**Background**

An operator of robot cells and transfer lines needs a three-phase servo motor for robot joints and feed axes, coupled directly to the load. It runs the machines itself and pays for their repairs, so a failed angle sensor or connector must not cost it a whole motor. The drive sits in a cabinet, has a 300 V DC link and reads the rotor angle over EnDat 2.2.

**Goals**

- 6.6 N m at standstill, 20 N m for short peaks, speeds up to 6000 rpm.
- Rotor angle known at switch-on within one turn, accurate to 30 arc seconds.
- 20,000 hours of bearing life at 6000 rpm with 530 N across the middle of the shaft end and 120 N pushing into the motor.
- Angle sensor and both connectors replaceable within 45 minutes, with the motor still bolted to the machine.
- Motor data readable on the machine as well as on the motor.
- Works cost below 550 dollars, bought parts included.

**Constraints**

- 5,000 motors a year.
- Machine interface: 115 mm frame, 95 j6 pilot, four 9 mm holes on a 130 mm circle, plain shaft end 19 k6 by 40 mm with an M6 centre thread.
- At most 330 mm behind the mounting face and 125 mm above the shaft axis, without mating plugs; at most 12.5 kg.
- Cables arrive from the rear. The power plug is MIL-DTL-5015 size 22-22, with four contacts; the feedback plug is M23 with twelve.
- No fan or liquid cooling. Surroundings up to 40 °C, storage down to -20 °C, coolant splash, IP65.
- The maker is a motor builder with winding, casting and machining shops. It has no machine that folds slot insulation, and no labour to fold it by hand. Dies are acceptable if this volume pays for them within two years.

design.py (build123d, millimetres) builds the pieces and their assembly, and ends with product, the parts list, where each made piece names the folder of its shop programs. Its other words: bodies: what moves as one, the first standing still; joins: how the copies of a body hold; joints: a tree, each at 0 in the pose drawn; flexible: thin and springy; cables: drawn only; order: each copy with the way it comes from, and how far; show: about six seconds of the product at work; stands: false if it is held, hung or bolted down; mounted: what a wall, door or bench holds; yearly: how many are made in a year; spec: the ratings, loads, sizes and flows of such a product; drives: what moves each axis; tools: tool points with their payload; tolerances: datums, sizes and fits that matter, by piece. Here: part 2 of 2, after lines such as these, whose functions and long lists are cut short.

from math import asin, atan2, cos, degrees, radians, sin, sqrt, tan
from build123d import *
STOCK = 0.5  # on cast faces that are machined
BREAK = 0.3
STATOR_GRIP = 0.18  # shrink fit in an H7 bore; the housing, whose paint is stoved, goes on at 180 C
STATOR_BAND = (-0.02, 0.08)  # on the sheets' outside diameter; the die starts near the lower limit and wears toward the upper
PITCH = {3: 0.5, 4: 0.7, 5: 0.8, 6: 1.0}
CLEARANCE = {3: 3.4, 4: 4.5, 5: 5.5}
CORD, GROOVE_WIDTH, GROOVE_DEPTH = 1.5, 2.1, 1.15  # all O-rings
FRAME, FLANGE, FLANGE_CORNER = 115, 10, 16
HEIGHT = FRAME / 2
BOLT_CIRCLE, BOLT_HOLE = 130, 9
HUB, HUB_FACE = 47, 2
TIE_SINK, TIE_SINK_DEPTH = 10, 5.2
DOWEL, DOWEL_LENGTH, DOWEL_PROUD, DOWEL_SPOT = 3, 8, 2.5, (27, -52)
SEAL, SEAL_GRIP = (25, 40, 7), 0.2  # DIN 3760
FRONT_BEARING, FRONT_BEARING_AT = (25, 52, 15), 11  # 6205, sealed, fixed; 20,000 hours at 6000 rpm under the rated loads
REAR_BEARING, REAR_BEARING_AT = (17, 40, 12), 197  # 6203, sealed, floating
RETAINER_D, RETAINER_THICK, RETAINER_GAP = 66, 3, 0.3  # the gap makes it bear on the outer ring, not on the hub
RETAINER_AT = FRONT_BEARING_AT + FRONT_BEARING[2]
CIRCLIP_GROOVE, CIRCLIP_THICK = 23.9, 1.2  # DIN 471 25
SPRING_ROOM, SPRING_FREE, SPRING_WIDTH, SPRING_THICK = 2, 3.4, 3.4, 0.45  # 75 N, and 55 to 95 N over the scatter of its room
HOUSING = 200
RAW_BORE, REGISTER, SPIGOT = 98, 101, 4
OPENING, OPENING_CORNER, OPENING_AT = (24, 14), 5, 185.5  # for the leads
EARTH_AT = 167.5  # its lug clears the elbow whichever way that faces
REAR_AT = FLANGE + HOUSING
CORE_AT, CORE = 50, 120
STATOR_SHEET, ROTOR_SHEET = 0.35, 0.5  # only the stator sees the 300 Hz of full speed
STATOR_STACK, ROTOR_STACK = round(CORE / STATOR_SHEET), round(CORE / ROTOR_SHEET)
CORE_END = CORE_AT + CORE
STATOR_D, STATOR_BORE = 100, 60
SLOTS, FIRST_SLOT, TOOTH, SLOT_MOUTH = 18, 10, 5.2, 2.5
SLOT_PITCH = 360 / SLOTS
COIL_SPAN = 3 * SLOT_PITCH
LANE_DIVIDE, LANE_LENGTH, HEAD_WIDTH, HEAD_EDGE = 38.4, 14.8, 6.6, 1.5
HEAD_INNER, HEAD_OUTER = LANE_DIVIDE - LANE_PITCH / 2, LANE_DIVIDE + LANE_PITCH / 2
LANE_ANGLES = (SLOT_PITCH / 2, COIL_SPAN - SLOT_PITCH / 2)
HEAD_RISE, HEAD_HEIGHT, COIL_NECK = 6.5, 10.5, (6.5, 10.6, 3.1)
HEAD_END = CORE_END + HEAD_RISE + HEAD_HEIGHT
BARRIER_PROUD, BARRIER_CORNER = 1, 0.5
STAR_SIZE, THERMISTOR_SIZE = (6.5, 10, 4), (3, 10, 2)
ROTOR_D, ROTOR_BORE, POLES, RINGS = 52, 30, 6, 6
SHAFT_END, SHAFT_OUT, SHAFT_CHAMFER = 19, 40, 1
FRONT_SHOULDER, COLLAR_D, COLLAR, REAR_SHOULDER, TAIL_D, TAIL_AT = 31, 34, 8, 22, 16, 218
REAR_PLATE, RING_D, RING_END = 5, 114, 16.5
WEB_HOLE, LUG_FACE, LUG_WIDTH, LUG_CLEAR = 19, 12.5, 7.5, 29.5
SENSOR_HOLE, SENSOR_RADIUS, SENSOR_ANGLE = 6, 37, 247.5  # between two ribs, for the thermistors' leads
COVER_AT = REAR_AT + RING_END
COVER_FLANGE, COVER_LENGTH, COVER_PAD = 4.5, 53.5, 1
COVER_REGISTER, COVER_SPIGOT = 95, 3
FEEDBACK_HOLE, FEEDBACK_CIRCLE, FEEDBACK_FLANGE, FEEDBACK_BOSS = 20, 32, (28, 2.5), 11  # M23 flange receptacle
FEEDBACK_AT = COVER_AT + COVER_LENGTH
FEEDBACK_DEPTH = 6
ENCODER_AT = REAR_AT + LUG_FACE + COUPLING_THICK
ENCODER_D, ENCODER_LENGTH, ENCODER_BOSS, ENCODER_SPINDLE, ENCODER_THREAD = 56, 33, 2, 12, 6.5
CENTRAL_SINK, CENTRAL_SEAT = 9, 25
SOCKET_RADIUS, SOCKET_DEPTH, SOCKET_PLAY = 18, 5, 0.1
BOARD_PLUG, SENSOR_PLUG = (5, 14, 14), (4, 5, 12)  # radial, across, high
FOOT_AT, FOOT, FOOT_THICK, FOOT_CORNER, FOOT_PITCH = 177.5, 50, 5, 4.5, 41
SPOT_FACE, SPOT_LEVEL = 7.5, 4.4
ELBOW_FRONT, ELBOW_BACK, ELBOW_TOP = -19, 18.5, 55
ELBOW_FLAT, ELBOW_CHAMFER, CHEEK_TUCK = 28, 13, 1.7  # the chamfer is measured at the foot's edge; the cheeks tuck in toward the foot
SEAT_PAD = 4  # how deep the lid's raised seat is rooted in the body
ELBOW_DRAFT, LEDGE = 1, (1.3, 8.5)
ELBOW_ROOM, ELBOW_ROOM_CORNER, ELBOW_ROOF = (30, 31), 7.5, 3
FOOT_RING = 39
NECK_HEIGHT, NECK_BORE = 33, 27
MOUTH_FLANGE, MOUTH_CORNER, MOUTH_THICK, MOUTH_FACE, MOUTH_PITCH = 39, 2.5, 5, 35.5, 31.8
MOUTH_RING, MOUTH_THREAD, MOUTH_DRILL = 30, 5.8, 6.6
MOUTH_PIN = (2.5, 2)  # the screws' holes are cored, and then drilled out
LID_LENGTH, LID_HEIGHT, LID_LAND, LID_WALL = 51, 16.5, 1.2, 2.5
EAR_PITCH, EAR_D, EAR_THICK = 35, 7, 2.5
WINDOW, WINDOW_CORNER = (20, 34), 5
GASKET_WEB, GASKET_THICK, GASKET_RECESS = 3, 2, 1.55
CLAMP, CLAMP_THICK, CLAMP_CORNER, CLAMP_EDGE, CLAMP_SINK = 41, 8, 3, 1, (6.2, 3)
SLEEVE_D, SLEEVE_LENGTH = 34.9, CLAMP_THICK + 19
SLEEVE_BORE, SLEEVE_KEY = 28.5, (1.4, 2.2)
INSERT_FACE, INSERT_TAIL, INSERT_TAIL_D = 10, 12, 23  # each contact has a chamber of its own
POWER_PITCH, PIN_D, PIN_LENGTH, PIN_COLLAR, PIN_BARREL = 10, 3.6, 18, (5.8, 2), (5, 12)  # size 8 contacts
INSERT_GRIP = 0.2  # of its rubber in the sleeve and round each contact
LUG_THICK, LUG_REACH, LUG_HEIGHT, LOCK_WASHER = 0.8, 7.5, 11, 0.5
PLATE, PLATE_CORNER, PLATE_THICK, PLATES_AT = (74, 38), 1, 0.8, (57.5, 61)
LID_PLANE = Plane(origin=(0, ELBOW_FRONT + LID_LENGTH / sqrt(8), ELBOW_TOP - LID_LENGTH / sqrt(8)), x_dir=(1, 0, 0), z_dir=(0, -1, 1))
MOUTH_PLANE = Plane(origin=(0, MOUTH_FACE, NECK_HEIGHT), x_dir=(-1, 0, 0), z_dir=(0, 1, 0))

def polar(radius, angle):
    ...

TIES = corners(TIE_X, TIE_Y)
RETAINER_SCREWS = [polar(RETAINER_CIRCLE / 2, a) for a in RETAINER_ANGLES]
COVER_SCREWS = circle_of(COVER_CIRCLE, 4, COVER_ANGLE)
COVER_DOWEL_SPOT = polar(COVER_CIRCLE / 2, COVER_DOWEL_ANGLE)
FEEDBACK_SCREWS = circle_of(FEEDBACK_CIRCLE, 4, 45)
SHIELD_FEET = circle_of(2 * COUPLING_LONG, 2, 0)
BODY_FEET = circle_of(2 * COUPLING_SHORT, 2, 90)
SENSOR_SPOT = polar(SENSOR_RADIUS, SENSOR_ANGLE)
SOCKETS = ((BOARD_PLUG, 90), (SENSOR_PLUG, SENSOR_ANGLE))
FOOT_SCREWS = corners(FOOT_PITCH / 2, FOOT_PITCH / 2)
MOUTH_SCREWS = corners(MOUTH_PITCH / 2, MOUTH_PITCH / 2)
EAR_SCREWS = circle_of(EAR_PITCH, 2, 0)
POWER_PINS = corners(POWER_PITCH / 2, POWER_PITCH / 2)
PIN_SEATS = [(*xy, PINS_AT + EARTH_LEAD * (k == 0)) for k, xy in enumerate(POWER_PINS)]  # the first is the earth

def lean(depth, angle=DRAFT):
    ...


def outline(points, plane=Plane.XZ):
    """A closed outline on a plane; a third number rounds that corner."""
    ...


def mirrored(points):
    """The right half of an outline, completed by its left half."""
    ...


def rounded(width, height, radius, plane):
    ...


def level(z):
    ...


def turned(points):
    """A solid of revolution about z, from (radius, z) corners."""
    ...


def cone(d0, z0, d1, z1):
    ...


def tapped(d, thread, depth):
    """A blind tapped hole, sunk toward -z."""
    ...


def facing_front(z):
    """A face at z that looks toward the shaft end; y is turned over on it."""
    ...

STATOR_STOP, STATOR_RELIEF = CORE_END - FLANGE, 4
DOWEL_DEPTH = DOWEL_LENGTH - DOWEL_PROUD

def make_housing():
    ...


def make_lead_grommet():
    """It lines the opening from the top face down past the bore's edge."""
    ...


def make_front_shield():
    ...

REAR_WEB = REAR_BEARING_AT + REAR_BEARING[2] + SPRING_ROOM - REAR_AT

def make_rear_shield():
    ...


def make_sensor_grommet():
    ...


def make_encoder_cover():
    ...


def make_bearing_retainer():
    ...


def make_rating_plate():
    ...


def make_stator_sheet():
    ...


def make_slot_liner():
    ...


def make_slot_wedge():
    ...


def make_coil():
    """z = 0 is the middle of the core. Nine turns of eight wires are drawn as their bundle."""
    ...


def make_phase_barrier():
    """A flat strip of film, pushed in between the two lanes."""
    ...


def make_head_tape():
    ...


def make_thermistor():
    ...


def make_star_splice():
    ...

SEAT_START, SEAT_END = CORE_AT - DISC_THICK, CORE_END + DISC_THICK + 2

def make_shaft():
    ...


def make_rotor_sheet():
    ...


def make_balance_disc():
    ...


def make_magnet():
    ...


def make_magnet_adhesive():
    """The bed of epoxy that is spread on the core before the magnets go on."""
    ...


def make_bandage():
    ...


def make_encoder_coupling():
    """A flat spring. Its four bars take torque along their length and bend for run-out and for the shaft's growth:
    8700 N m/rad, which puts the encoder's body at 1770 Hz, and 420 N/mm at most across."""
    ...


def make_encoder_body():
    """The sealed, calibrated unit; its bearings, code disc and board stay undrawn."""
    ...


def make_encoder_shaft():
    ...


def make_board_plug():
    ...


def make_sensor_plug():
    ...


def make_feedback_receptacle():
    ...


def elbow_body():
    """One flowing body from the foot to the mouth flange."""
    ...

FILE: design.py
def lid_seat():
    """A low pad with the outline of the lid and its ears, cast with stock for facing."""
    flat, ear, end = ELBOW_FLAT / 2 + BREAK, (EAR_PITCH + EAR_D) / 2, LID_LENGTH / 2 - LID_LAND
    run = lambda x: lean(x, ELBOW_DRAFT)
    quarter = [(0, end), (flat, end - run(flat), 1.5), (flat, EAR_D / 2 + run(ear - flat)), (ear, EAR_D / 2, EAR_D / 2 - 0.2)]
    with BuildPart() as pad:
        extrude(outline(mirrored([(x, -y, *r) for x, y, *r in quarter] + quarter[::-1]), LID_PLANE.offset(-SEAT_PAD)), 2 * SEAT_PAD, dir=LID_PLANE.z_dir)
        for side in (1, -1):
            split(bisect_by=Plane(LID_PLANE.offset(STOCK + run(flat)).origin, z_dir=LID_PLANE.z_dir + Vector(side * run(1), 0, 0)), keep=Keep.BOTTOM)
    return pad.part


def elbow_casting():
    """Parted at x = 0, with slides for the foot and the neck."""
    flat, foot, mouth = ELBOW_FLAT / 2, FOOT / 2, MOUTH_FLANGE / 2
    run = lambda x: lean(x, ELBOW_DRAFT)
    with BuildPart() as plate:
        extrude(outline(mirrored([(0, -foot), (foot, run(foot) - foot, FOOT_CORNER), (foot, foot - run(foot), FOOT_CORNER), (0, foot)]), level(-STOCK)), FOOT_THICK + 1, dir=(0, 0, 1))
        extrude(outline(mirrored([(foot + 1, -STOCK), (foot + 1, FOOT_THICK - run(foot + 1)), (0, FOOT_THICK)])), foot + 1, both=True, mode=Mode.INTERSECT)
    with BuildPart() as flange:
        front = MOUTH_FACE - MOUTH_THICK
        extrude(outline(mirrored([(0, -mouth), (mouth, run(mouth) - mouth, MOUTH_CORNER), (mouth, mouth - run(mouth), MOUTH_CORNER), (0, mouth)]), MOUTH_PLANE.offset(STOCK)), MOUTH_THICK + 2, dir=(0, -1, 0))
        extrude(outline(mirrored([(0, front - run(mouth)), (mouth + 1, front), (mouth + 1, MOUTH_FACE + 1)]), Plane.XY), ELBOW_TOP, dir=(0, 0, 1), mode=Mode.INTERSECT)
    with BuildPart() as casting:
        add([elbow_body(), lid_seat(), plate.part, flange.part])
        ledge, high = ELBOW_FRONT - LEDGE[0], LEDGE[1]
        for side in (1, -1):  # a ledge along the front of the column
            loft([outline([(ledge + run(x), 1), (ledge + run(x), high - run(x), 0.8), (ELBOW_FRONT + 2, high - run(x)), (ELBOW_FRONT + 2, 1)], Plane.YZ.offset(side * x)) for x in (0, flat - 1)])
        add(elbow_cores(), mode=Mode.SUBTRACT)
    return casting.part


def elbow_cores():
    """The hollows that the two slides leave, over the foot and behind the mouth."""
    (width, length), top = ELBOW_ROOM, ELBOW_TOP - 4
    with BuildPart() as room:
        inset = lean(top)
        loft([rounded(width, length, ELBOW_ROOM_CORNER, level(-STOCK)), rounded(width - 2 * inset, length - 2 * inset, ELBOW_ROOM_CORNER - inset, level(top))])
        split(bisect_by=LID_PLANE.offset(-ELBOW_ROOF), keep=Keep.BOTTOM)
    with BuildPart() as neck:
        with Locations(MOUTH_PLANE):
            add(cone(NECK_BORE - 1.8, length / 2 - MOUTH_FACE - 7, NECK_BORE, STOCK))
            with Locations(*MOUTH_SCREWS):
                add(cone(MOUTH_PIN[1], -MOUTH_DRILL, MOUTH_PIN[0], STOCK))
    return [room.part, neck.part]


GASKET = (WINDOW[0] + 2 * GASKET_WEB, WINDOW[1] + 2 * GASKET_WEB, WINDOW_CORNER + GASKET_WEB)
GASKET_SEAT = (GASKET[0] + 0.6, GASKET[1] + 0.6, GASKET[2] + 0.3)
EAR_THREAD, EAR_DRILL, WINDOW_DEPTH = 7.5, 9.5, ELBOW_ROOF + 1


def ring_groove(bore):
    """A face groove for an O-ring of that bore, sunk toward -z."""
    middle = (bore + CORD) / 2
    return turned([(middle - 1, 1), (middle + 1, 1), (middle + 1, -GROOVE_DEPTH), (middle - 1, -GROOVE_DEPTH)])


def make_connector_elbow():
    with BuildPart() as elbow:
        add(elbow_casting())
        for face in (facing_front(0), MOUTH_PLANE, LID_PLANE):
            split(bisect_by=face, keep=Keep.BOTTOM)
        with Locations(facing_front(0)):
            add(ring_groove(FOOT_RING), mode=Mode.SUBTRACT)
        with Locations(*FOOT_SCREWS):
            add(cone(CLEARANCE[4], -1, CLEARANCE[4], FOOT_THICK), mode=Mode.SUBTRACT)
            add(cone(SPOT_FACE, SPOT_LEVEL, SPOT_FACE, FOOT_THICK + 1), mode=Mode.SUBTRACT)
        with Locations(MOUTH_PLANE):
            add(ring_groove(MOUTH_RING), mode=Mode.SUBTRACT)
            with Locations(*MOUTH_SCREWS):
                add(tapped(3, MOUTH_THREAD, MOUTH_DRILL), mode=Mode.SUBTRACT)
        extrude(rounded(*GASKET_SEAT, LID_PLANE), -GASKET_RECESS, mode=Mode.SUBTRACT)
        extrude(rounded(*WINDOW, WINDOW_CORNER, LID_PLANE), -WINDOW_DEPTH, mode=Mode.SUBTRACT)
        with Locations(LID_PLANE):
            with Locations(*EAR_SCREWS):
                add(tapped(3, EAR_THREAD, EAR_DRILL), mode=Mode.SUBTRACT)
    return elbow.part


def lid_room():
    """The hollow under the lid."""
    knee, roof = (LID_LENGTH - WINDOW[1]) / 2 - LID_WALL * sqrt(2), LID_HEIGHT - LID_WALL
    with BuildPart() as room:
        loft([rounded(*WINDOW, WINDOW_CORNER, level(0)), rounded(WINDOW[0] - 0.6, WINDOW[1] - 0.6, WINDOW_CORNER, level(knee)),
              rounded(WINDOW[0] - 1.6, WINDOW[1] - 2 * (roof - knee), WINDOW_CORNER, level(roof))], ruled=True)
    return room.part


def make_connector_lid():
    half, end, top = ELBOW_FLAT / 2, LID_LENGTH / 2, LID_HEIGHT
    with BuildPart() as lid:
        extrude(outline(mirrored([(end - LID_LAND + 0.1, 0), (end - LID_LAND, LID_LAND), (end - top, top, 3)]), Plane.YZ), half + 1, both=True)
        extrude(outline(mirrored([(half, 0), (half - lean(top + 1, 2), top + 1)])), end + 1, both=True, mode=Mode.INTERSECT)
        fillet([e for e in lid.edges() if abs(e.center().X) > half - 1 and e.center().Z > LID_LAND + 1], 1)
        loft([rounded(EAR_PITCH + EAR_D - 2 * inset, EAR_D - 2 * inset, EAR_D / 2 - inset - 0.2, level(z)) for z, inset in ((0, 0), (EAR_THICK, 0.2))])
        add(lid_room(), mode=Mode.SUBTRACT)
        with Locations(*EAR_SCREWS):
            add(cone(CLEARANCE[3] + 0.4, 0, CLEARANCE[3], EAR_THICK), mode=Mode.SUBTRACT)
    return lid.part


def make_lid_gasket():
    with BuildPart() as gasket:
        with BuildSketch():
            RectangleRounded(*GASKET)
            RectangleRounded(*WINDOW, WINDOW_CORNER, mode=Mode.SUBTRACT)
        extrude(amount=GASKET_THICK)
    return gasket.part


def make_receptacle_flange():
    sink, depth = CLAMP_SINK
    with BuildPart() as flange:
        extrude(rounded(CLAMP, CLAMP, CLAMP_CORNER, Plane.XY), CLAMP_THICK)
        fillet(flange.edges().group_by(Axis.Z)[0] + flange.edges().group_by(Axis.Z)[-1], CLAMP_EDGE)
        with Locations(level(CLAMP_THICK)):
            Hole(SLEEVE_D / 2)
            with Locations(*MOUTH_SCREWS):
                CounterBoreHole(CLEARANCE[3] / 2, sink / 2, depth)
    return flange.part


def make_receptacle_sleeve():
    """Its maker swages it into the flange and bonds it to the earth contact."""
    bore, outside = SLEEVE_BORE / 2, SLEEVE_D / 2
    with BuildPart() as sleeve:
        revolve(outline([(bore, 0), (outside, 0), (outside, SLEEVE_LENGTH - 1), (outside - 1, SLEEVE_LENGTH), (bore + BREAK, SLEEVE_LENGTH), (bore, SLEEVE_LENGTH - BREAK)]), Axis.Z)
        with BuildSketch(level(INSERT_FACE)):  # the coding key
            with Locations((0, bore)):
                Rectangle(SLEEVE_KEY[1], 2 * SLEEVE_KEY[0])
        extrude(amount=SLEEVE_LENGTH - INSERT_FACE - 1)
    return sleeve.part


def contact_outline(tail, tip):
    """A contact's side from z = tail to z = tip; the front of its collar is at z = 0."""
    (collar, thick), barrel = PIN_COLLAR, PIN_BARREL[0]
    return [(barrel / 2, tail), (barrel / 2, -thick), (collar / 2, -thick), (collar / 2, -thick / 2), (PIN_D / 2, 0), (PIN_D / 2, tip)]


def make_contact_insert():
    """Resilient rubber: it seals round each contact, and closes behind its collar."""
    rim, seat = SLEEVE_BORE / 2 + INSERT_GRIP, [(r - INSERT_GRIP, z) for r, z in contact_outline(-SLEEVE_LENGTH, PIN_LENGTH)]
    with BuildPart() as insert:
        revolve(outline([(0, -INSERT_TAIL), (INSERT_TAIL_D / 2, -INSERT_TAIL, 1), (INSERT_TAIL_D / 2, 0), (rim, 0), (rim, INSERT_FACE), (0, INSERT_FACE)]), Axis.Z)
        with Locations(*PIN_SEATS):
            add(turned([(0, -SLEEVE_LENGTH), *seat, (0, PIN_LENGTH)]), mode=Mode.SUBTRACT)
    return insert.part


PIN_TAIL, PIN_CUP = PIN_COLLAR[1] + PIN_BARREL[1], 2


def make_power_pin():
    *side, tip = contact_outline(-PIN_TAIL, PIN_LENGTH)
    cup = PIN_BARREL[0] / 2 - 0.5
    return turned([(0, PIN_CUP - PIN_TAIL), (cup, PIN_CUP - PIN_TAIL), (cup, -PIN_TAIL), *side, (*tip, PIN_D * 0.4), (0, PIN_LENGTH)])


def make_earth_lug():
    with BuildPart() as lug:
        with BuildSketch():
            Circle(4)
            Rectangle(LUG_REACH + 2, 4.6, align=(Align.MAX, Align.CENTER))
            Circle(2.15, mode=Mode.SUBTRACT)
        extrude(amount=LUG_THICK)
        with Locations((-LUG_REACH, 0)):
            add(turned([(0, 0), (2.5, 0), (2.5, LUG_HEIGHT), (2, LUG_HEIGHT), (2, LUG_HEIGHT - 2), (0, LUG_HEIGHT - 2)]))
    return lug.part


# ---------------------------------------------------------------- standard parts

def cap_screw(d, length):
    """ISO 4762."""
    head, key = {3: (5.5, 2.5), 4: (7, 3), 5: (8.5, 4)}[d]
    with BuildPart() as screw:
        revolve(outline([(0, -length), (d * 0.38, -length), (d / 2, d * 0.12 - length), (d / 2, 0), (head / 2, 0), (head / 2, d * 0.9), (head * 0.45, d), (0, d)]), Axis.Z)
        with BuildSketch(level(d)):
            RegularPolygon(key / 2, 6, major_radius=False)
        extrude(amount=-d * 0.55, mode=Mode.SUBTRACT)
    return screw.part


def make_shield_screw():
    return cap_screw(5, 16)


def make_cover_screw():
    return cap_screw(4, 12)


def make_foot_screw():
    return cap_screw(4, 10)


def make_earth_screw():
    return cap_screw(4, 8)


def make_central_screw():
    return cap_screw(5, 50)


def make_connector_screw():
    return cap_screw(3, 10)


def make_lid_screw():
    return cap_screw(3, 8)


def make_feedback_screw():
    return cap_screw(3, 8)


def make_coupling_screw():
    return cap_screw(3, 6)


def make_retainer_screw():
    """ISO 7380 M3 x 10."""
    with BuildPart() as screw:
        revolve(outline([(0, -10), (1.15, -10), (1.5, -9.65), (1.5, 0), (2.85, 0), (2.85, 0.25), (2.2, 1.25, 1.5), (1.2, 1.65), (0, 1.65)]), Axis.Z)
        with BuildSketch(level(1.65)):
            RegularPolygon(1, 6, major_radius=False)
        extrude(amount=-1, mode=Mode.SUBTRACT)
    return screw.part


def make_lock_washer():
    """DIN 6798 A, M4, pressed flat."""
    with BuildPart() as washer:
        with BuildSketch():
            Circle(4)
            Circle(2.15, mode=Mode.SUBTRACT)
            with PolarLocations(4, 11):
                Rectangle(2, 0.4, mode=Mode.SUBTRACT)
        extrude(amount=LOCK_WASHER)
    return washer.part


def make_dowel():
    """ISO 2338."""
    r, c = DOWEL / 2, DOWEL / 10
    return turned([(0, 0), (r - c, 0), (r, c), (r, DOWEL_LENGTH - c), (r - c, DOWEL_LENGTH), (0, DOWEL_LENGTH)])


def bearing_rings(bore, outside, width):
    """The inner ring with its raceway, and the outer ring with its seals and its row of balls."""
    section = outside - bore
    a, b, c, edge = bore / 2, bore / 2 + 0.16 * section, outside / 2, outside / 75
    land, row, ball = c - 0.11 * section, (bore + outside) / 4, 0.14 * section
    with BuildPart() as inner:
        revolve(outline([(a + edge, 0), (b, 0), (b, width), (a + edge, width), (a, width - edge), (a, edge)]), Axis.Z)
        with Locations((0, 0, width / 2)):
            Torus(row, ball + 0.02, mode=Mode.SUBTRACT)
    with BuildPart() as outer:
        revolve(outline([(b + 0.05, 0.3), (land, 0.3), (land, 0), (c - edge, 0), (c, edge), (c, width - edge), (c - edge, width), (land, width), (land, width - 0.3), (b + 0.05, width - 0.3)]), Axis.Z)
        with Locations((0, 0, width / 2)):
            Torus(row, ball)
    return inner.part, outer.part


def make_front_inner_ring():
    return bearing_rings(*FRONT_BEARING)[0]


def make_front_outer_ring():
    return bearing_rings(*FRONT_BEARING)[1]


def make_rear_inner_ring():
    return bearing_rings(*REAR_BEARING)[0]


def make_rear_outer_ring():
    return bearing_rings(*REAR_BEARING)[1]


def make_shaft_seal():
    """Its open side and its lip face the driven machine."""
    a, c, width = SEAL[0] / 2, (SEAL[1] + SEAL_GRIP) / 2, SEAL[2]
    return turned([(c, 0, 0.4), (c, width - 1), (c - 0.5, width), (a + 1.5, width), (a + 1.2, 4), (a - 0.15, 1.8), (a + 0.6, 0.6), (a + 3, 0.6, 0.8),
                   (a + 3, width - 2, 0.8), (c - 1.9, width - 2, 0.8), (c - 1.9, 0, 0.4)])


def make_circlip():
    with BuildPart() as clip:
        with BuildSketch():
            with Locations((0, -0.6)):
                Circle(CIRCLIP_GROOVE / 2 + 2.4)
            with Locations((2.6, 13.9), (-2.6, 13.9)):
                Circle(2.1)
                Circle(1, mode=Mode.SUBTRACT)
            Circle(CIRCLIP_GROOVE / 2, mode=Mode.SUBTRACT)
            Rectangle(1.4, 20, align=(Align.CENTER, Align.MIN), mode=Mode.SUBTRACT)
        extrude(amount=CIRCLIP_THICK)
    return clip.part


def make_wave_spring():
    """Three waves, SPRING_FREE high as sold; drawn as fitted, 0.2 into each face that it presses."""
    rise = (SPRING_ROOM + 0.4 - SPRING_THICK) / 2
    with BuildPart() as spring:
        for half_wave in range(6):
            for angle in range(60 * half_wave, 60 * half_wave + 61, 10):
                with BuildSketch(Plane.XZ.rotated((0, 0, angle))):
                    with Locations((REAR_BEARING[1] / 2 - 0.2, rise * cos(radians(3 * angle)))):
                        Rectangle(SPRING_WIDTH, SPRING_THICK, align=(Align.MAX, Align.CENTER))
            loft()
    return spring.part


def o_ring(bore):
    with BuildPart() as ring:
        Torus((bore + CORD) / 2, CORD / 2)
    return ring.part


def make_housing_o_ring():
    return o_ring(REGISTER)


def make_cover_o_ring():
    return o_ring(COVER_REGISTER)


def make_foot_o_ring():
    return o_ring(FOOT_RING)


def make_sleeve_o_ring():
    return o_ring(MOUTH_RING)


def make_feedback_o_ring():
    return o_ring(FEEDBACK_HOLE)


# ---------------------------------------------------------------- places

AXIS = Plane(origin=(0, 0, HEIGHT), x_dir=(-1, 0, 0), z_dir=(0, 1, 0)).location
ELBOW = Pos(0, FOOT_AT, FRAME)
LID, MOUTH = ELBOW * LID_PLANE.location, ELBOW * MOUTH_PLANE.location
OVER = Rot(X=180)
SLOT_ANGLES = [FIRST_SLOT + k * SLOT_PITCH for k in range(SLOTS)]
COIL_ANGLES = SLOT_ANGLES[::2]
CORE_MIDDLE = CORE_AT + CORE / 2
HEADS_AT = [CORE_MIDDLE + side * (CORE / 2 + HEAD_RISE + HEAD_HEIGHT / 2) for side in (-1, 1)]
MAGNETS = [(CORE_AT + ring * CORE / RINGS, 360 / POLES * pole + SLOT_PITCH / RINGS * (ring - (RINGS - 1) / 2)) for ring in range(RINGS) for pole in range(POLES)]
BARRIERS_AT = [z + side * BARRIER_PROUD / 2 for z, side in zip(HEADS_AT, (-1, 1))]
SENSED, STAR_ANGLE = [a + LANE_ANGLES[1] for a in COIL_ANGLES[3:6]], COIL_ANGLES[-1] + LANE_ANGLES[1] - 360  # three coils in a row are the three phases
PLUGS_AT = ENCODER_AT + ENCODER_LENGTH - SOCKET_DEPTH


def at(z, xy=(0, 0), angle=0):
    """On the shaft's axis, z behind the mounting face."""
    return AXIS * Pos(*xy, z) * Rot(Z=angle)


def out_at(z, radius, angle):
    """Off the axis, with x pointing outward."""
    return at(z, polar(radius, angle), angle)


if __name__ == "__main__":
    stator_sheet, rotor_sheet, magnet, coil = make_stator_sheet(), make_rotor_sheet(), make_magnet(), make_coil()
    liner, wedge, barrier, tape, disc = make_slot_liner(), make_slot_wedge(), make_phase_barrier(), make_head_tape(), make_balance_disc()
    shield_screw, retainer_screw, cover_screw, foot_screw = make_shield_screw(), make_retainer_screw(), make_cover_screw(), make_foot_screw()
    connector_screw, lid_screw, feedback_screw, coupling_screw = make_connector_screw(), make_lid_screw(), make_feedback_screw(), make_coupling_screw()
    dowel, housing_ring, plate, power_pin, thermistor = make_dowel(), make_housing_o_ring(), make_rating_plate(), make_power_pin(), make_thermistor()
    assembly = Compound(children=[
        at(FLANGE) * make_housing(),  # Housing-1
        at(0) * make_front_shield(),  # Front shield-1
        at(REAR_AT) * make_rear_shield(),  # Rear shield-1
        at(COVER_AT) * make_encoder_cover(),  # Encoder cover-1
        *[at(TIE_SINK_DEPTH, xy) * OVER * shield_screw for xy in TIES],  # Shield screw
        *[at(REAR_AT + REAR_PLATE, xy) * shield_screw for xy in TIES],  # Shield screw
        *[at(COVER_AT + COVER_FLANGE, xy) * cover_screw for xy in COVER_SCREWS],  # Cover screw
        at(FLANGE - DOWEL_PROUD, DOWEL_SPOT) * dowel,  # Dowel-1
        at(REAR_AT - DOWEL_DEPTH, DOWEL_SPOT) * dowel,  # Dowel-2
        at(COVER_AT - DOWEL_DEPTH, COVER_DOWEL_SPOT) * dowel,  # Dowel-3
        at(FLANGE + GROOVE_DEPTH / 2) * housing_ring,  # Housing O-ring-1
        at(REAR_AT - GROOVE_DEPTH / 2) * housing_ring,  # Housing O-ring-2
        at(COVER_AT - GROOVE_DEPTH / 2) * make_cover_o_ring(),  # Cover O-ring-1
        *[Plane(origin=(HEIGHT + k * PLATE_THICK, y, HEIGHT), x_dir=(0, 1, 0), z_dir=(1, 0, 0)).location * plate for k, y in enumerate(PLATES_AT)],  # Rating plate
        Pos(0, OPENING_AT, FRAME) * make_lead_grommet(),  # Lead grommet-1
        at(REAR_AT + REAR_WEB, SENSOR_SPOT) * make_sensor_grommet(),  # Sensor grommet-1
        at(HUB_FACE) * make_shaft_seal(),  # Shaft seal-1
        at(FRONT_BEARING_AT) * make_front_outer_ring(),  # Front outer ring-1
        at(FRONT_BEARING_AT) * make_front_inner_ring(),  # Front inner ring-1
        at(RETAINER_AT) * make_bearing_retainer(),  # Bearing retainer-1
        *[at(RETAINER_AT + RETAINER_THICK, xy) * retainer_screw for xy in RETAINER_SCREWS],  # Retainer screw
        at(FRONT_BEARING_AT - CIRCLIP_THICK) * make_circlip(),  # Circlip-1
        at(REAR_BEARING_AT) * make_rear_outer_ring(),  # Rear outer ring-1
        at(REAR_BEARING_AT) * make_rear_inner_ring(),  # Rear inner ring-1
        at(REAR_AT + REAR_WEB - SPRING_ROOM / 2) * make_wave_spring(),  # Wave spring-1
        *[at(CORE_END - k * STATOR_SHEET, angle=FIRST_SLOT) * stator_sheet for k in range(STATOR_STACK, 0, -1)],  # Stator sheet
        *[at(CORE_AT, angle=a) * liner for a in SLOT_ANGLES],  # Slot liner
        *[at(CORE_AT, angle=a) * wedge for a in SLOT_ANGLES],  # Slot wedge
        *[at(CORE_MIDDLE, angle=a) * coil for a in COIL_ANGLES],  # Coil
        *[out_at(z, LANE_DIVIDE, a + LANE_ANGLES[0]) * barrier for z in BARRIERS_AT for a in COIL_ANGLES],  # Phase barrier
        *[at(z) * tape for z in HEADS_AT],  # Head tape
        *[out_at(HEAD_END, HEAD_OUTER, a) * thermistor for a in SENSED],  # Thermistor
        out_at(HEAD_END, HEAD_OUTER, STAR_ANGLE) * make_star_splice(),  # Star splice-1
        at(0) * make_shaft(),  # Shaft-1
        *[at(z) * disc for z in (SEAT_START, CORE_END)],  # Balance disc
        *[at(CORE_AT + k * ROTOR_SHEET) * rotor_sheet for k in range(ROTOR_STACK)],  # Rotor sheet
        at(CORE_AT) * make_magnet_adhesive(),  # Magnet adhesive-1
        *[at(z, angle=a) * magnet for z, a in MAGNETS],  # Magnet
        at(CORE_AT) * make_bandage(),  # Bandage-1
        at(REAR_AT + LUG_FACE) * make_encoder_coupling(),  # Encoder coupling-1
        *[at(REAR_AT + LUG_FACE, xy) * OVER * coupling_screw for xy in BODY_FEET],  # Coupling screw
        *[at(ENCODER_AT, xy) * coupling_screw for xy in SHIELD_FEET],  # Coupling screw
        at(ENCODER_AT) * make_encoder_body(),  # Encoder body-1
        at(ENCODER_AT) * make_encoder_shaft(),  # Encoder shaft-1
        at(ENCODER_AT + CENTRAL_SEAT) * make_central_screw(),  # Central screw-1
        out_at(PLUGS_AT, SOCKET_RADIUS, SOCKETS[0][1]) * make_board_plug(),  # Board plug-1
        out_at(PLUGS_AT, SOCKET_RADIUS, SOCKETS[1][1]) * make_sensor_plug(),  # Sensor plug-1
        at(FEEDBACK_AT - GROOVE_DEPTH / 2) * make_feedback_o_ring(),  # Feedback O-ring-1
        at(FEEDBACK_AT) * make_feedback_receptacle(),  # Feedback receptacle-1
        *[at(FEEDBACK_AT + FEEDBACK_FLANGE[1], xy) * feedback_screw for xy in FEEDBACK_SCREWS],  # Feedback screw
        Pos(0, EARTH_AT, FRAME) * make_earth_lug(),  # Earth lug-1
        Pos(0, EARTH_AT, FRAME + LUG_THICK) * make_lock_washer(),  # Lock washer-1
        Pos(0, EARTH_AT, FRAME + LUG_THICK + LOCK_WASHER) * make_earth_screw(),  # Earth screw-1
        ELBOW * Pos(Z=GROOVE_DEPTH / 2) * make_foot_o_ring(),  # Foot O-ring-1
        ELBOW * make_connector_elbow(),  # Connector elbow-1
        *[ELBOW * Pos(*xy, SPOT_LEVEL) * foot_screw for xy in FOOT_SCREWS],  # Foot screw
        LID * Pos(Z=-(GASKET_RECESS + GASKET_THICK) / 2) * make_lid_gasket(),  # Lid gasket-1
        LID * make_connector_lid(),  # Connector lid-1
        *[LID * Pos(*xy, EAR_THICK) * lid_screw for xy in EAR_SCREWS],  # Lid screw
        MOUTH * Pos(Z=-GROOVE_DEPTH / 2) * make_sleeve_o_ring(),  # Sleeve O-ring-1
        MOUTH * make_receptacle_sleeve(),  # Receptacle sleeve-1
        MOUTH * make_contact_insert(),  # Contact insert-1
        *[MOUTH * Pos(seat) * power_pin for seat in PIN_SEATS],  # Power pin
        MOUTH * make_receptacle_flange(),  # Receptacle flange-1
        *[MOUTH * Pos(*xy, CLAMP_THICK - CLAMP_SINK[1]) * connector_screw for xy in MOUTH_SCREWS],  # Connector screw
    ])


# ---------------------------------------------------------------- the product

def copies(name, count, first=1):
    return [f"{name}-{k}" for k in range(first, first + count)]


def put(what, way=None, travel=0, **more):
    step = {"put": [what] if isinstance(what, str) else what, **more}
    return {**step, "from": way, "travel": travel} if way else step


def spot(radius, angle, y):
    """A point of the frame, at an angle as the pieces on the axis count it."""
    x, z = polar(radius, angle)
    return [-x, y, HEIGHT + z]


def around(angle, way=1):
    return [way * sin(radians(angle)), 0, way * cos(radians(angle))]


def wire(d, colour, *points):
    return {"d": d, "finish": colour, "through": [["frame", list(p), list(way)] for p, way in points]}


FORWARD, REARWARD, UP, DOWN, OUTWARD = [0, -1, 0], [0, 1, 0], [0, 0, 1], [0, 0, -1], [1, 0, 0]
LID_WAY = list(LID_PLANE.z_dir)
STATOR_SHEETS, ROTOR_SHEETS, LINERS, WEDGES = copies("Stator sheet", STATOR_STACK), copies("Rotor sheet", ROTOR_STACK), copies("Slot liner", SLOTS), copies("Slot wedge", SLOTS)
COILS, BARRIERS, MAGNET_COPIES = copies("Coil", SLOTS // 2), copies("Phase barrier", SLOTS), copies("Magnet", POLES * RINGS)
PINS, THERMISTORS = copies("Power pin", len(POWER_PINS)), copies("Thermistor", len(SENSED))
LINK_D, LEAD_D, SENSOR_D, FEEDBACK_D = 3, 4, 1.2, 4
LINK_AT, LEAD_AT, SENSOR_AT = HEAD_END + LINK_D / 2 - 0.2, HEAD_END + LEAD_D / 2 + 0.3, HEAD_END + THERMISTOR_SIZE[2] / 2
BEND, LOOP_AT, LOOP_TOP = 3.2 * LEAD_D, FOOT_AT - 7.5, FRAME + 41  # the leads' loop in the elbow: its radius, front and top
FILM_GRADE = {"material": "PET", "finish": "#f0ead0 plastic", "flexible": True}
ENCODER = "absolute motor encoder 56 mm, taper shaft 9.25 1:10, EnDat 2.2 on RS-485, 25 bit, 20 arc seconds, 3.6 to 14 V, 115 C, with thermistor input"
RECEPTACLE = "flange receptacle MIL-DTL-5015 22-22, 1 3/8-18 UNEF, 4 contacts size 8, 46 A, 500 V, leading earth, IP67, 125 C"


def slack_loop(x, seat):
    """From the front of the elbow up under the lid and down to a pin, so that the pin can be drawn 35 out of the mouth."""
    face, z = FOOT_AT + MOUTH_FACE, FRAME + NECK_HEIGHT + seat[1]
    top = LOOP_TOP + min(seat[1], 0)
    return (((x, LOOP_AT, top - BEND), UP), ((x, LOOP_AT + BEND, top), REARWARD), ((-seat[0], face - INSERT_TAIL + 2, z), REARWARD),
            ((-seat[0], face + seat[2] - PIN_TAIL + PIN_CUP, z), REARWARD))


def phase_lead(angle, x, seat, colour):
    start = spot(HEAD_INNER, angle, LEAD_AT - 0.3)
    return wire(LEAD_D, colour, (start, [-1.1 * start[0] / HEAD_INNER, 0.4, 0.8]), ((x, LEAD_AT - 0.6, FRAME - 8), [0, -0.4, 1]), ((x, OPENING_AT - 2, FRAME + 1), [0, -0.8, 1]), *slack_loop(x, seat))


def along_head(d, colour, first, last, radii, y, rise):
    """A sleeved wire along the rear winding head; it rises over what lies between its ends."""
    way, slope = (1 if last > first else -1), rise / 9
    places = zip(radii, (first, (first + last) / 2, last), (y, y + rise, y), (slope, 0, -slope))
    return wire(d, colour, *[(spot(r, a, height), Vector(around(a, way)) + (0, up, 0)) for r, a, height, up in places])


def link(first, last, r0, r1, rise=4):
    return along_head(LINK_D, "#e8dcb0 plastic", first, last, (r0, (r0 + r1) / 2, r1), LINK_AT, rise)

def sensor_lead(angle, side):
    """From an end of the thermistors' chain through the rear shield to its plug on the encoder."""
    way, lane, plug = (1 if angle < SENSOR_ANGLE else -1), SENSOR_ANGLE + side, PLUGS_AT + SENSOR_PLUG[2] - 4
    return wire(SENSOR_D, "blue plastic", (spot(HEAD_OUTER, angle, SENSOR_AT + 0.6), REARWARD), (spot(HEAD_OUTER - 1, angle + 8 * way, HEAD_END + 8), around(angle + 8 * way, way)),
                (spot(SENSOR_RADIUS, lane, REAR_AT - 4), REARWARD), (spot(SENSOR_RADIUS, lane, ENCODER_AT + 5), REARWARD), (spot(SENSOR_RADIUS - 5, lane, plug - 7), REARWARD),
                (spot(SOCKET_RADIUS + SENSOR_PLUG[0] / 2, lane + side, plug), around(SENSOR_ANGLE + 90)))


def feedback_lead():
    """Eight screened cores, coiled round the encoder, so that the cover can be laid aside while the plug is worked."""
    y, start = FEEDBACK_AT - FEEDBACK_DEPTH - BEND, SOCKET_RADIUS + BOARD_PLUG[0] / 2
    coil, swing = Vector(start, BEND).length + BEND, degrees(atan2(BEND, start))
    angles = [90 + swing + (270 - 2 * swing) * k / 5 for k in range(6)]
    return wire(FEEDBACK_D, "grey plastic", (spot(start, 90, y), UP), ((BEND, y, HEIGHT + start + BEND), OUTWARD), *[(spot(coil, a, y), around(a)) for a in angles],
                ((-start - BEND, y, HEIGHT - BEND), UP), (spot(start, 0, y), OUTWARD), (spot(BEND, 0, y), OUTWARD), (spot(0, 0, y + BEND), REARWARD))


product = {
    "name": "AC servo motor, 115 mm frame, 6.6 N m, 6000 rpm",
    "yearly": 5000,
    "pieces": {
        "Housing": {"folder": "housing", "material": "aluminium 6061-T6", "finish": "black paint"},
        "Front shield": {"folder": "front_shield", "material": "aluminium A380", "finish": "aluminium"},
        "Rear shield": {"folder": "rear_shield", "material": "aluminium A380", "finish": "black paint"},
        "Encoder cover": {"folder": "encoder_cover", "material": "aluminium A380", "finish": "black paint"},
        "Bearing retainer": {"folder": "bearing_retainer", "material": "mild steel S235", "finish": "zinc steel"},
        "Rating plate": {"folder": "rating_plate", "material": "aluminium 5052-H32", "finish": "#4a4c4c paint"},
        "Stator sheet": {"folder": "stator_sheet", "material": "electrical steel M270-35A", "finish": "steel"},
        "Slot liner": {"folder": "slot_liner", **FILM_GRADE},
        "Slot wedge": {"folder": "slot_wedge", **FILM_GRADE},
        "Phase barrier": {"folder": "phase_barrier", **FILM_GRADE},
        "Shaft": {"folder": "shaft", "material": "steel C45", "finish": "steel"},
        "Rotor sheet": {"folder": "rotor_sheet", "material": "electrical steel M400-50A", "finish": "steel"},
        "Balance disc": {"folder": "balance_disc", "material": "brass C360", "finish": "brass"},
        "Encoder coupling": {"folder": "encoder_coupling", "material": "stainless spring steel 301", "finish": "stainless steel"},
        "Connector elbow": {"folder": "connector_elbow", "material": "aluminium A380", "finish": "black paint"},
        "Connector lid": {"folder": "connector_lid", "material": "aluminium A380", "finish": "black paint"},
        "Lid gasket": {"folder": "lid_gasket", "material": "rubber NBR", "finish": "black rubber"},
        "Lead grommet": {"folder": "lead_grommet", "material": "silicone", "finish": "#a8432f rubber"},
        "Coil": {"bought": "enamelled copper wire 0.8 mm class F, 8 in hand, wound to 9 turns", "material": "copper", "finish": "copper", "grams": 130},
        "Head tape": {"bought": "glass lacing tape 11 mm, class F", "material": "fabric", "finish": "#e8dcb0 plastic", "grams": 2},
        "Bandage": {"bought": "glass-fibre banding tape in epoxy, two layers", "material": "glass fibre", "finish": "#c9b060 plastic", "grams": 16},
        "Magnet adhesive": {"bought": "heat-curing epoxy adhesive, class H", "material": "resin", "finish": "#8a8a70 plastic", "grams": 3},
        "Magnet": {"bought": "NdFeB arc magnet N38UH, 58 x 52.3 x 19.85, 50 degrees, nickel plated", "material": "NdFeB", "finish": "nickel", "grams": 10.2},
        "Thermistor": {"bought": "bead of a triple PTC thermistor 140 C, DIN 44082, with reinforced insulation", "finish": "blue plastic", "grams": 0.15},
        "Star splice": {"bought": "parallel crimp splice 16 mm2, insulated", "finish": "#e8dcb0 plastic", "grams": 1.5},
        "Front outer ring": {"bought": "BEARING 6205"}, "Front inner ring": {"bought": "BEARING 6205"},
        "Rear outer ring": {"bought": "BEARING 6203"}, "Rear inner ring": {"bought": "BEARING 6203"},
        "Shaft seal": {"bought": "radial shaft seal DIN 3760 A 25x40x7 FKM", "material": "rubber FKM", "finish": "#5a3428 rubber", "grams": 10},
        "Circlip": {"bought": "circlip DIN 471 25x1.2", "material": "spring steel", "finish": "blackened steel", "grams": 2, "flexible": True},
        "Wave spring": {"bought": f"bearing preload wave spring for a 40 bore, {SPRING_FREE} free, 75 N at {SPRING_ROOM}", "material": "spring steel", "finish": "blackened steel", "grams": 1.4, "flexible": True},
        "Housing O-ring": {"bought": f"ORING {REGISTER}x{CORD}", "material": "rubber FKM"},
        "Cover O-ring": {"bought": f"ORING {COVER_REGISTER}x{CORD}", "material": "rubber FKM"},
        "Foot O-ring": {"bought": f"ORING {FOOT_RING}x{CORD}", "material": "rubber FKM"},
        "Sleeve O-ring": {"bought": f"ORING {MOUTH_RING}x{CORD}", "material": "rubber NBR"},
        "Feedback O-ring": {"bought": f"ORING {FEEDBACK_HOLE}x{CORD}", "material": "rubber NBR"},
        "Encoder body": {"bought": ENCODER, "finish": "aluminium", "grams": 180,
                         "threads": [{"male": False, "d": 3, "pitch": PITCH[3], "from": [*xy, 0], "to": [*xy, ENCODER_THREAD]} for xy in BODY_FEET]},
        "Encoder shaft": {"bought": ENCODER, "finish": "stainless steel", "grams": 35},
        "Board plug": {"bought": "keyed encoder plug, 12 ways, with latch and strain relief, 1 A, 125 C", "material": "PA6", "finish": "white plastic", "grams": 1.5},
        "Sensor plug": {"bought": "keyed thermistor plug, 2 ways, with latch, 1 A, 125 C", "material": "PA6", "finish": "blue plastic", "grams": 0.4},
        "Sensor grommet": {"bought": "silicone grommet for a 6 hole in a 4 wall", "material": "silicone", "finish": "#a8432f rubber", "grams": 0.25},
        "Feedback receptacle": {"bought": "M23 flange receptacle, 12 pins, keyed, IP67", "finish": "nickel", "grams": 35},
        "Receptacle flange": {"bought": RECEPTACLE, "material": "aluminium A380", "finish": "black paint", "grams": 14},
        "Receptacle sleeve": {"bought": RECEPTACLE, "material": "brass", "finish": "nickel", "grams": 72},
        "Contact insert": {"bought": RECEPTACLE, "material": "silicone", "finish": "#2c2c2c rubber", "grams": 12},
        "Power pin": {"bought": "crimp contact pin size 8, 3.6 mm, for 4 mm2, 46 A steady and 73 A at most, silver plated", "material": "brass", "finish": "silver", "grams": 3.7},
        "Earth lug": {"bought": "earth ring terminal M4, 4 mm2, angled, tinned", "material": "copper", "finish": "tin", "grams": 2},
        "Lock washer": {"bought": "serrated lock washer DIN 6798 A 4.3, captive on its screw", "material": "spring steel", "finish": "zinc steel", "grams": 0.13},
        "Dowel": {"bought": f"ISO2338 {DOWEL}x{DOWEL_LENGTH}"},
        # Every screw but the earth screw is set with thread locker; the joins leave that out
        "Shield screw": {"bought": "ISO4762 M5x16", "finish": "blackened steel"},
        "Cover screw": {"bought": "ISO4762 M4x12", "finish": "blackened steel"},
        "Foot screw": {"bought": "ISO4762 M4x10", "finish": "blackened steel"},
        "Connector screw": {"bought": "ISO4762 M3x10", "finish": "blackened steel"},
        "Lid screw": {"bought": "ISO4762 M3x8", "finish": "blackened steel"},
        "Feedback screw": {"bought": "ISO4762 M3x8", "finish": "blackened steel"},
        "Retainer screw": {"bought": "ISO7380 M3x10", "finish": "blackened steel"},
        "Earth screw": {"bought": "ISO4762 M4x8"},
        "Central screw": {"bought": "ISO4762 M5x50"},
        "Coupling screw": {"bought": "ISO4762 M3x6"},
    },
    "bodies": {
        "frame": ["Housing-1"],
        "rotor": ["Shaft-1", *ROTOR_SHEETS, *MAGNET_COPIES, *copies("Balance disc", 2), "Magnet adhesive-1", "Bandage-1", "Front inner ring-1", "Rear inner ring-1", "Circlip-1",
                  "Encoder shaft-1", "Central screw-1"],
    },
    "joins": [
        *[[sheet, "Housing-1", "press"] for sheet in STATOR_SHEETS[:-round(STATOR_RELIEF / STATOR_SHEET)]],  # shrunk on, with thermal paste; the last sheets lie over the relief
        *[[a, b, "glue"] for stack in (STATOR_SHEETS, ROTOR_SHEETS) for a, b in zip(stack, stack[1:])],  # bonding varnish, baked under pressure
        ["Lead grommet-1", "Housing-1", "press"], ["Sensor grommet-1", "Rear shield-1", "snap"],
        *[[liner, STATOR_SHEETS[STATOR_STACK // 2], "glue"] for liner in LINERS],
        *[[wedge, liner, "glue"] for wedge, liner in zip(WEDGES, LINERS)],
        *[[coil, LINERS[(2 * k + step) % SLOTS], "glue"] for k, coil in enumerate(COILS) for step in (0, 3)],
        *[[barrier, COILS[k % len(COILS)], "glue"] for k, barrier in enumerate(BARRIERS)],
        *[[tape, "Coil-1", "tie"] for tape in copies("Head tape", 2)],
        *[[bead, coil, "glue"] for bead, coil in zip(THERMISTORS, COILS[3:])], ["Star splice-1", "Coil-9", "glue"],
        *[[piece, "Shaft-1", "press"] for piece in (*ROTOR_SHEETS, *copies("Balance disc", 2), "Front inner ring-1", "Rear inner ring-1")],  # core and discs on a knurl
        *[["Magnet adhesive-1", sheet, "glue"] for sheet in ROTOR_SHEETS[::ROTOR_STACK // RINGS]],
        *[[layer, magnet, "glue"] for layer in ("Magnet adhesive-1", "Bandage-1") for magnet in MAGNET_COPIES],
        ["Circlip-1", "Shaft-1", "snap"], ["Shaft seal-1", "Front shield-1", "press"],
        ["Dowel-1", "Housing-1", "press"], ["Dowel-2", "Housing-1", "press"], ["Dowel-3", "Rear shield-1", "press"],
        ["Board plug-1", "Encoder body-1", "snap"], ["Sensor plug-1", "Encoder body-1", "snap"],
        *[[pin, "Contact insert-1", "snap"] for pin in PINS],
        ["Rating plate-1", "Housing-1", "glue"], ["Rating plate-2", "Rating plate-1", "glue"],
    ],
    "joints": [{"name": "shaft", "type": "hinge", "on": "frame", "moves": "rotor", "at": [0, FRONT_BEARING_AT + FRONT_BEARING[2] / 2, HEIGHT], "axis": [0, 1, 0]}],
    # 27 turns a phase and 2.3 mWb a pole give 0.26 N m for each ampere of amplitude (0.23 when hot), and 135 V rms between lines at 6000 rpm.
    # The core loses 100 W at 6000 rpm, where 4.5 N m can be held for good with the frame 60 K over the room.
    "drives": [{"joint": "shaft", "by": ["Coil-1", "Magnet-1"], "rated": 6.6, "peak": 20, "speed": 36000, "brake": False}],
    "tools": [{"on": "Shaft-1", "at": [0, -SHAFT_OUT / 2, HEIGHT], "payload_kg": 54}],
    # Rails, all from the drive in its cabinet, which also holds the fuses, the current limit and the stop circuit:
    #   U, V, W: 300 V link; hot, 28 A amplitude at standstill and 86 A peak; power pins 4, 2 and 3, leads of 4 mm2, three coils a phase, star splice
    #   Earth: power pin 1, lead of 4 mm2, lug on the housing; the paint is masked under the lug, at all joint faces and under the screws' heads
    #   Thermistors: one bead in each phase, in series, 2.5 V and 1 mA from the encoder's input; sensor plug. They share no connector with the phases
    #   Encoder: 8 V, up to 100 mA; it sends the absolute angle, the motor's data, its own temperature and the thermistors' trip; feedback receptacle, board plug
    "cables": [
        phase_lead(COIL_ANGLES[1], -2.1, PIN_SEATS[3], "black plastic"),
        phase_lead(COIL_ANGLES[2], 2.1, PIN_SEATS[1], "brown plastic"),
        phase_lead(COIL_ANGLES[3], 6.3, PIN_SEATS[2], "grey plastic"),
        *[link(a + COIL_SPAN, a + 2 * COIL_SPAN, HEAD_OUTER, HEAD_INNER) for a in COIL_ANGLES[1:7]],
        link(-10, STAR_ANGLE - 7, HEAD_OUTER + 1, HEAD_OUTER + 1, 2.2), link(STAR_ANGLE + 11, STAR_ANGLE + 7, HEAD_OUTER + 1.6, HEAD_OUTER + 1.6, 0), link(70, STAR_ANGLE + 7, HEAD_OUTER, HEAD_OUTER - 1.6),
        wire(LEAD_D, "#9ac02c plastic", ((-LUG_REACH, EARTH_AT, FRAME + LUG_HEIGHT - 1.5), UP), *slack_loop(-6.3, PIN_SEATS[0])),
        *[along_head(SENSOR_D, "blue plastic", a + 7, b - 7, (HEAD_OUTER + 1.5, HEAD_OUTER + 3.5, HEAD_OUTER + 1.5), SENSOR_AT, 1) for a, b in zip(SENSED, SENSED[1:])],
        sensor_lead(SENSED[0] - 7, -1), sensor_lead(SENSED[-1] + 7, 1),
        feedback_lead(),
    ],
    "order": [
        put("Housing-1"),
        {"group": "stator", "steps": [
            put(STATOR_SHEETS[0]),
            *[put(sheet, REARWARD, 2) for sheet in STATOR_SHEETS[1:]],
            put(LINERS, in_place="threaded"), put(WEDGES, in_place="threaded"),  # the strips are pinched, fed through the slots from behind, and spring open
            *[put(coil, in_place="wound") for coil in COILS],  # wound on a former, and drawn in through the slots' mouths in one stroke with the wedges
            put(BARRIERS[:len(COILS)], FORWARD, 15), put(BARRIERS[len(COILS):], REARWARD, 15),
            put([*THERMISTORS, "Star splice-1"], REARWARD, 10),
            put(copies("Head tape", 2), in_place="wound")]},
        put("@stator", FORWARD, HOUSING),
        put("Lead grommet-1", UP, 14),
        put("Dowel-1", FORWARD, 10), put("Dowel-2", REARWARD, 10),
        {"group": "rotor", "steps": [
            put("Shaft-1"),
            put("Balance disc-1", REARWARD, TAIL_AT - SEAT_START + 2),
            {"group": "rotor core", "steps": [put(ROTOR_SHEETS[0]), *[put(sheet, REARWARD, 2) for sheet in ROTOR_SHEETS[1:]]]},
            put("@rotor core", REARWARD, TAIL_AT - CORE_AT + 2),
            put("Balance disc-2", REARWARD, TAIL_AT - CORE_END + 2),
            put("Magnet adhesive-1", in_place="poured"),
            *[put(magnet, around(angle - 90), 10) for magnet, (_, angle) in zip(MAGNET_COPIES, MAGNETS)],
            put("Bandage-1", in_place="wound"),
            put(["Rear inner ring-1", "Rear outer ring-1"], REARWARD, 25)]},
        {"group": "drive end", "steps": [
            put("Front shield-1"),
            put(["Front outer ring-1", "Front inner ring-1"], REARWARD, 15),
            put("Bearing retainer-1", REARWARD, 10),
            put(copies("Retainer screw", 3), REARWARD, 15),
            put("Housing O-ring-1", REARWARD, 20),
            put("@rotor", REARWARD, 75),
            put("Circlip-1", FORWARD, 55),
            put("Shaft seal-1", FORWARD, 55)]},
        put("@drive end", FORWARD, TAIL_AT),
        put(copies("Shield screw", 4), FORWARD, 25),
        put("Housing O-ring-2", REARWARD, 12), put("Wave spring-1", REARWARD, 15),
        {"group": "rear end", "steps": [put("Rear shield-1"), put("Sensor grommet-1", REARWARD, 8)]},
        put("@rear end", REARWARD, 30),  # the thermistors' leads pass the grommet before they are latched into their plug
        put(copies("Shield screw", 4, 5), REARWARD, 30),
        put("Dowel-3", REARWARD, 10),
        {"group": "encoder", "steps": [
            put(["Encoder body-1", "Encoder shaft-1"]),
            put("Encoder coupling-1", FORWARD, 20),
            put(copies("Coupling screw", 2), FORWARD, 22)]},
        put("@encoder", REARWARD, 25),
        put("Central screw-1", REARWARD, 60),
        put(copies("Coupling screw", 2, 3), REARWARD, 40),
        put("Cover O-ring-1", REARWARD, 40),
        put(["Sensor plug-1", "Board plug-1"], REARWARD, 10),  # the board plug hangs on the cover's lead by now
        {"group": "cover", "steps": [put("Encoder cover-1"), put("Feedback O-ring-1", REARWARD, 5), put("Feedback receptacle-1", REARWARD, 10), put(copies("Feedback screw", 4), REARWARD, 28)]},
        put("@cover", REARWARD, 45),
        put(copies("Cover screw", 4), REARWARD, 65),
        put("Earth lug-1", UP, 10),
        {"group": "earth screw", "steps": [put("Earth screw-1"), put("Lock washer-1", DOWN, 10)]},
        put("@earth screw", UP, 20),
        {"group": "elbow", "steps": [put("Connector elbow-1"), put("Foot O-ring-1", DOWN, 5)]},
        put("@elbow", UP, 20),
        put(copies("Foot screw", 4), UP, 62),
        put("Sleeve O-ring-1", REARWARD, 5),
        # The pins are crimped to their leads before the elbow goes on, drawn out of its mouth, and pushed into the insert from behind; cables have no steps
        {"group": "receptacle", "steps": [put(["Receptacle flange-1", "Receptacle sleeve-1", "Contact insert-1"]), put(PINS, FORWARD, 40)]},
        put("@receptacle", REARWARD, 20),
        put(copies("Connector screw", 4), REARWARD, 35),
        put("Lid gasket-1", LID_WAY, 10), put("Connector lid-1", LID_WAY, 15), put(copies("Lid screw", 2), LID_WAY, 25),
        put("Rating plate-1", OUTWARD, 5), put("Rating plate-2", OUTWARD, 5),
    ],
    "show": [
        {"move": {"shaft": 90}, "seconds": 0.7}, {"move": {"shaft": 180}, "seconds": 0.7}, {"move": {"shaft": -180}, "seconds": 1.2},
        {"move": {"shaft": 1440}, "seconds": 2.4, "steady": True}, {"move": {"shaft": 1080}, "seconds": 1},
    ],
    "tolerances": {"Stator sheet": {"features": [{"at": [(STATOR_D + STATOR_GRIP) / 2, 0, STATOR_SHEET / 2], "size": list(STATOR_BAND)}]}},
    "stands": False, "mounted": ["Front shield-1"],
    "spec": {
        "grams": 11000, "size": [FRAME, None, None], "volts": 300, "ip": 65,
        "mates": [["Front shield-1", f"PCD {BOLT_CIRCLE}"], ["Shaft-1", "M6"]],
        "loads": [{"on": "Shaft-1", "newtons": 530, "way": [0, 0, -1], "at": [0, -SHAFT_OUT / 2, HEIGHT]}, {"on": "Shaft-1", "newtons": 120, "way": REARWARD, "at": [0, -SHAFT_OUT, HEIGHT]},
                  {"joint": "shaft", "newton_metres": 20}],
    },
}
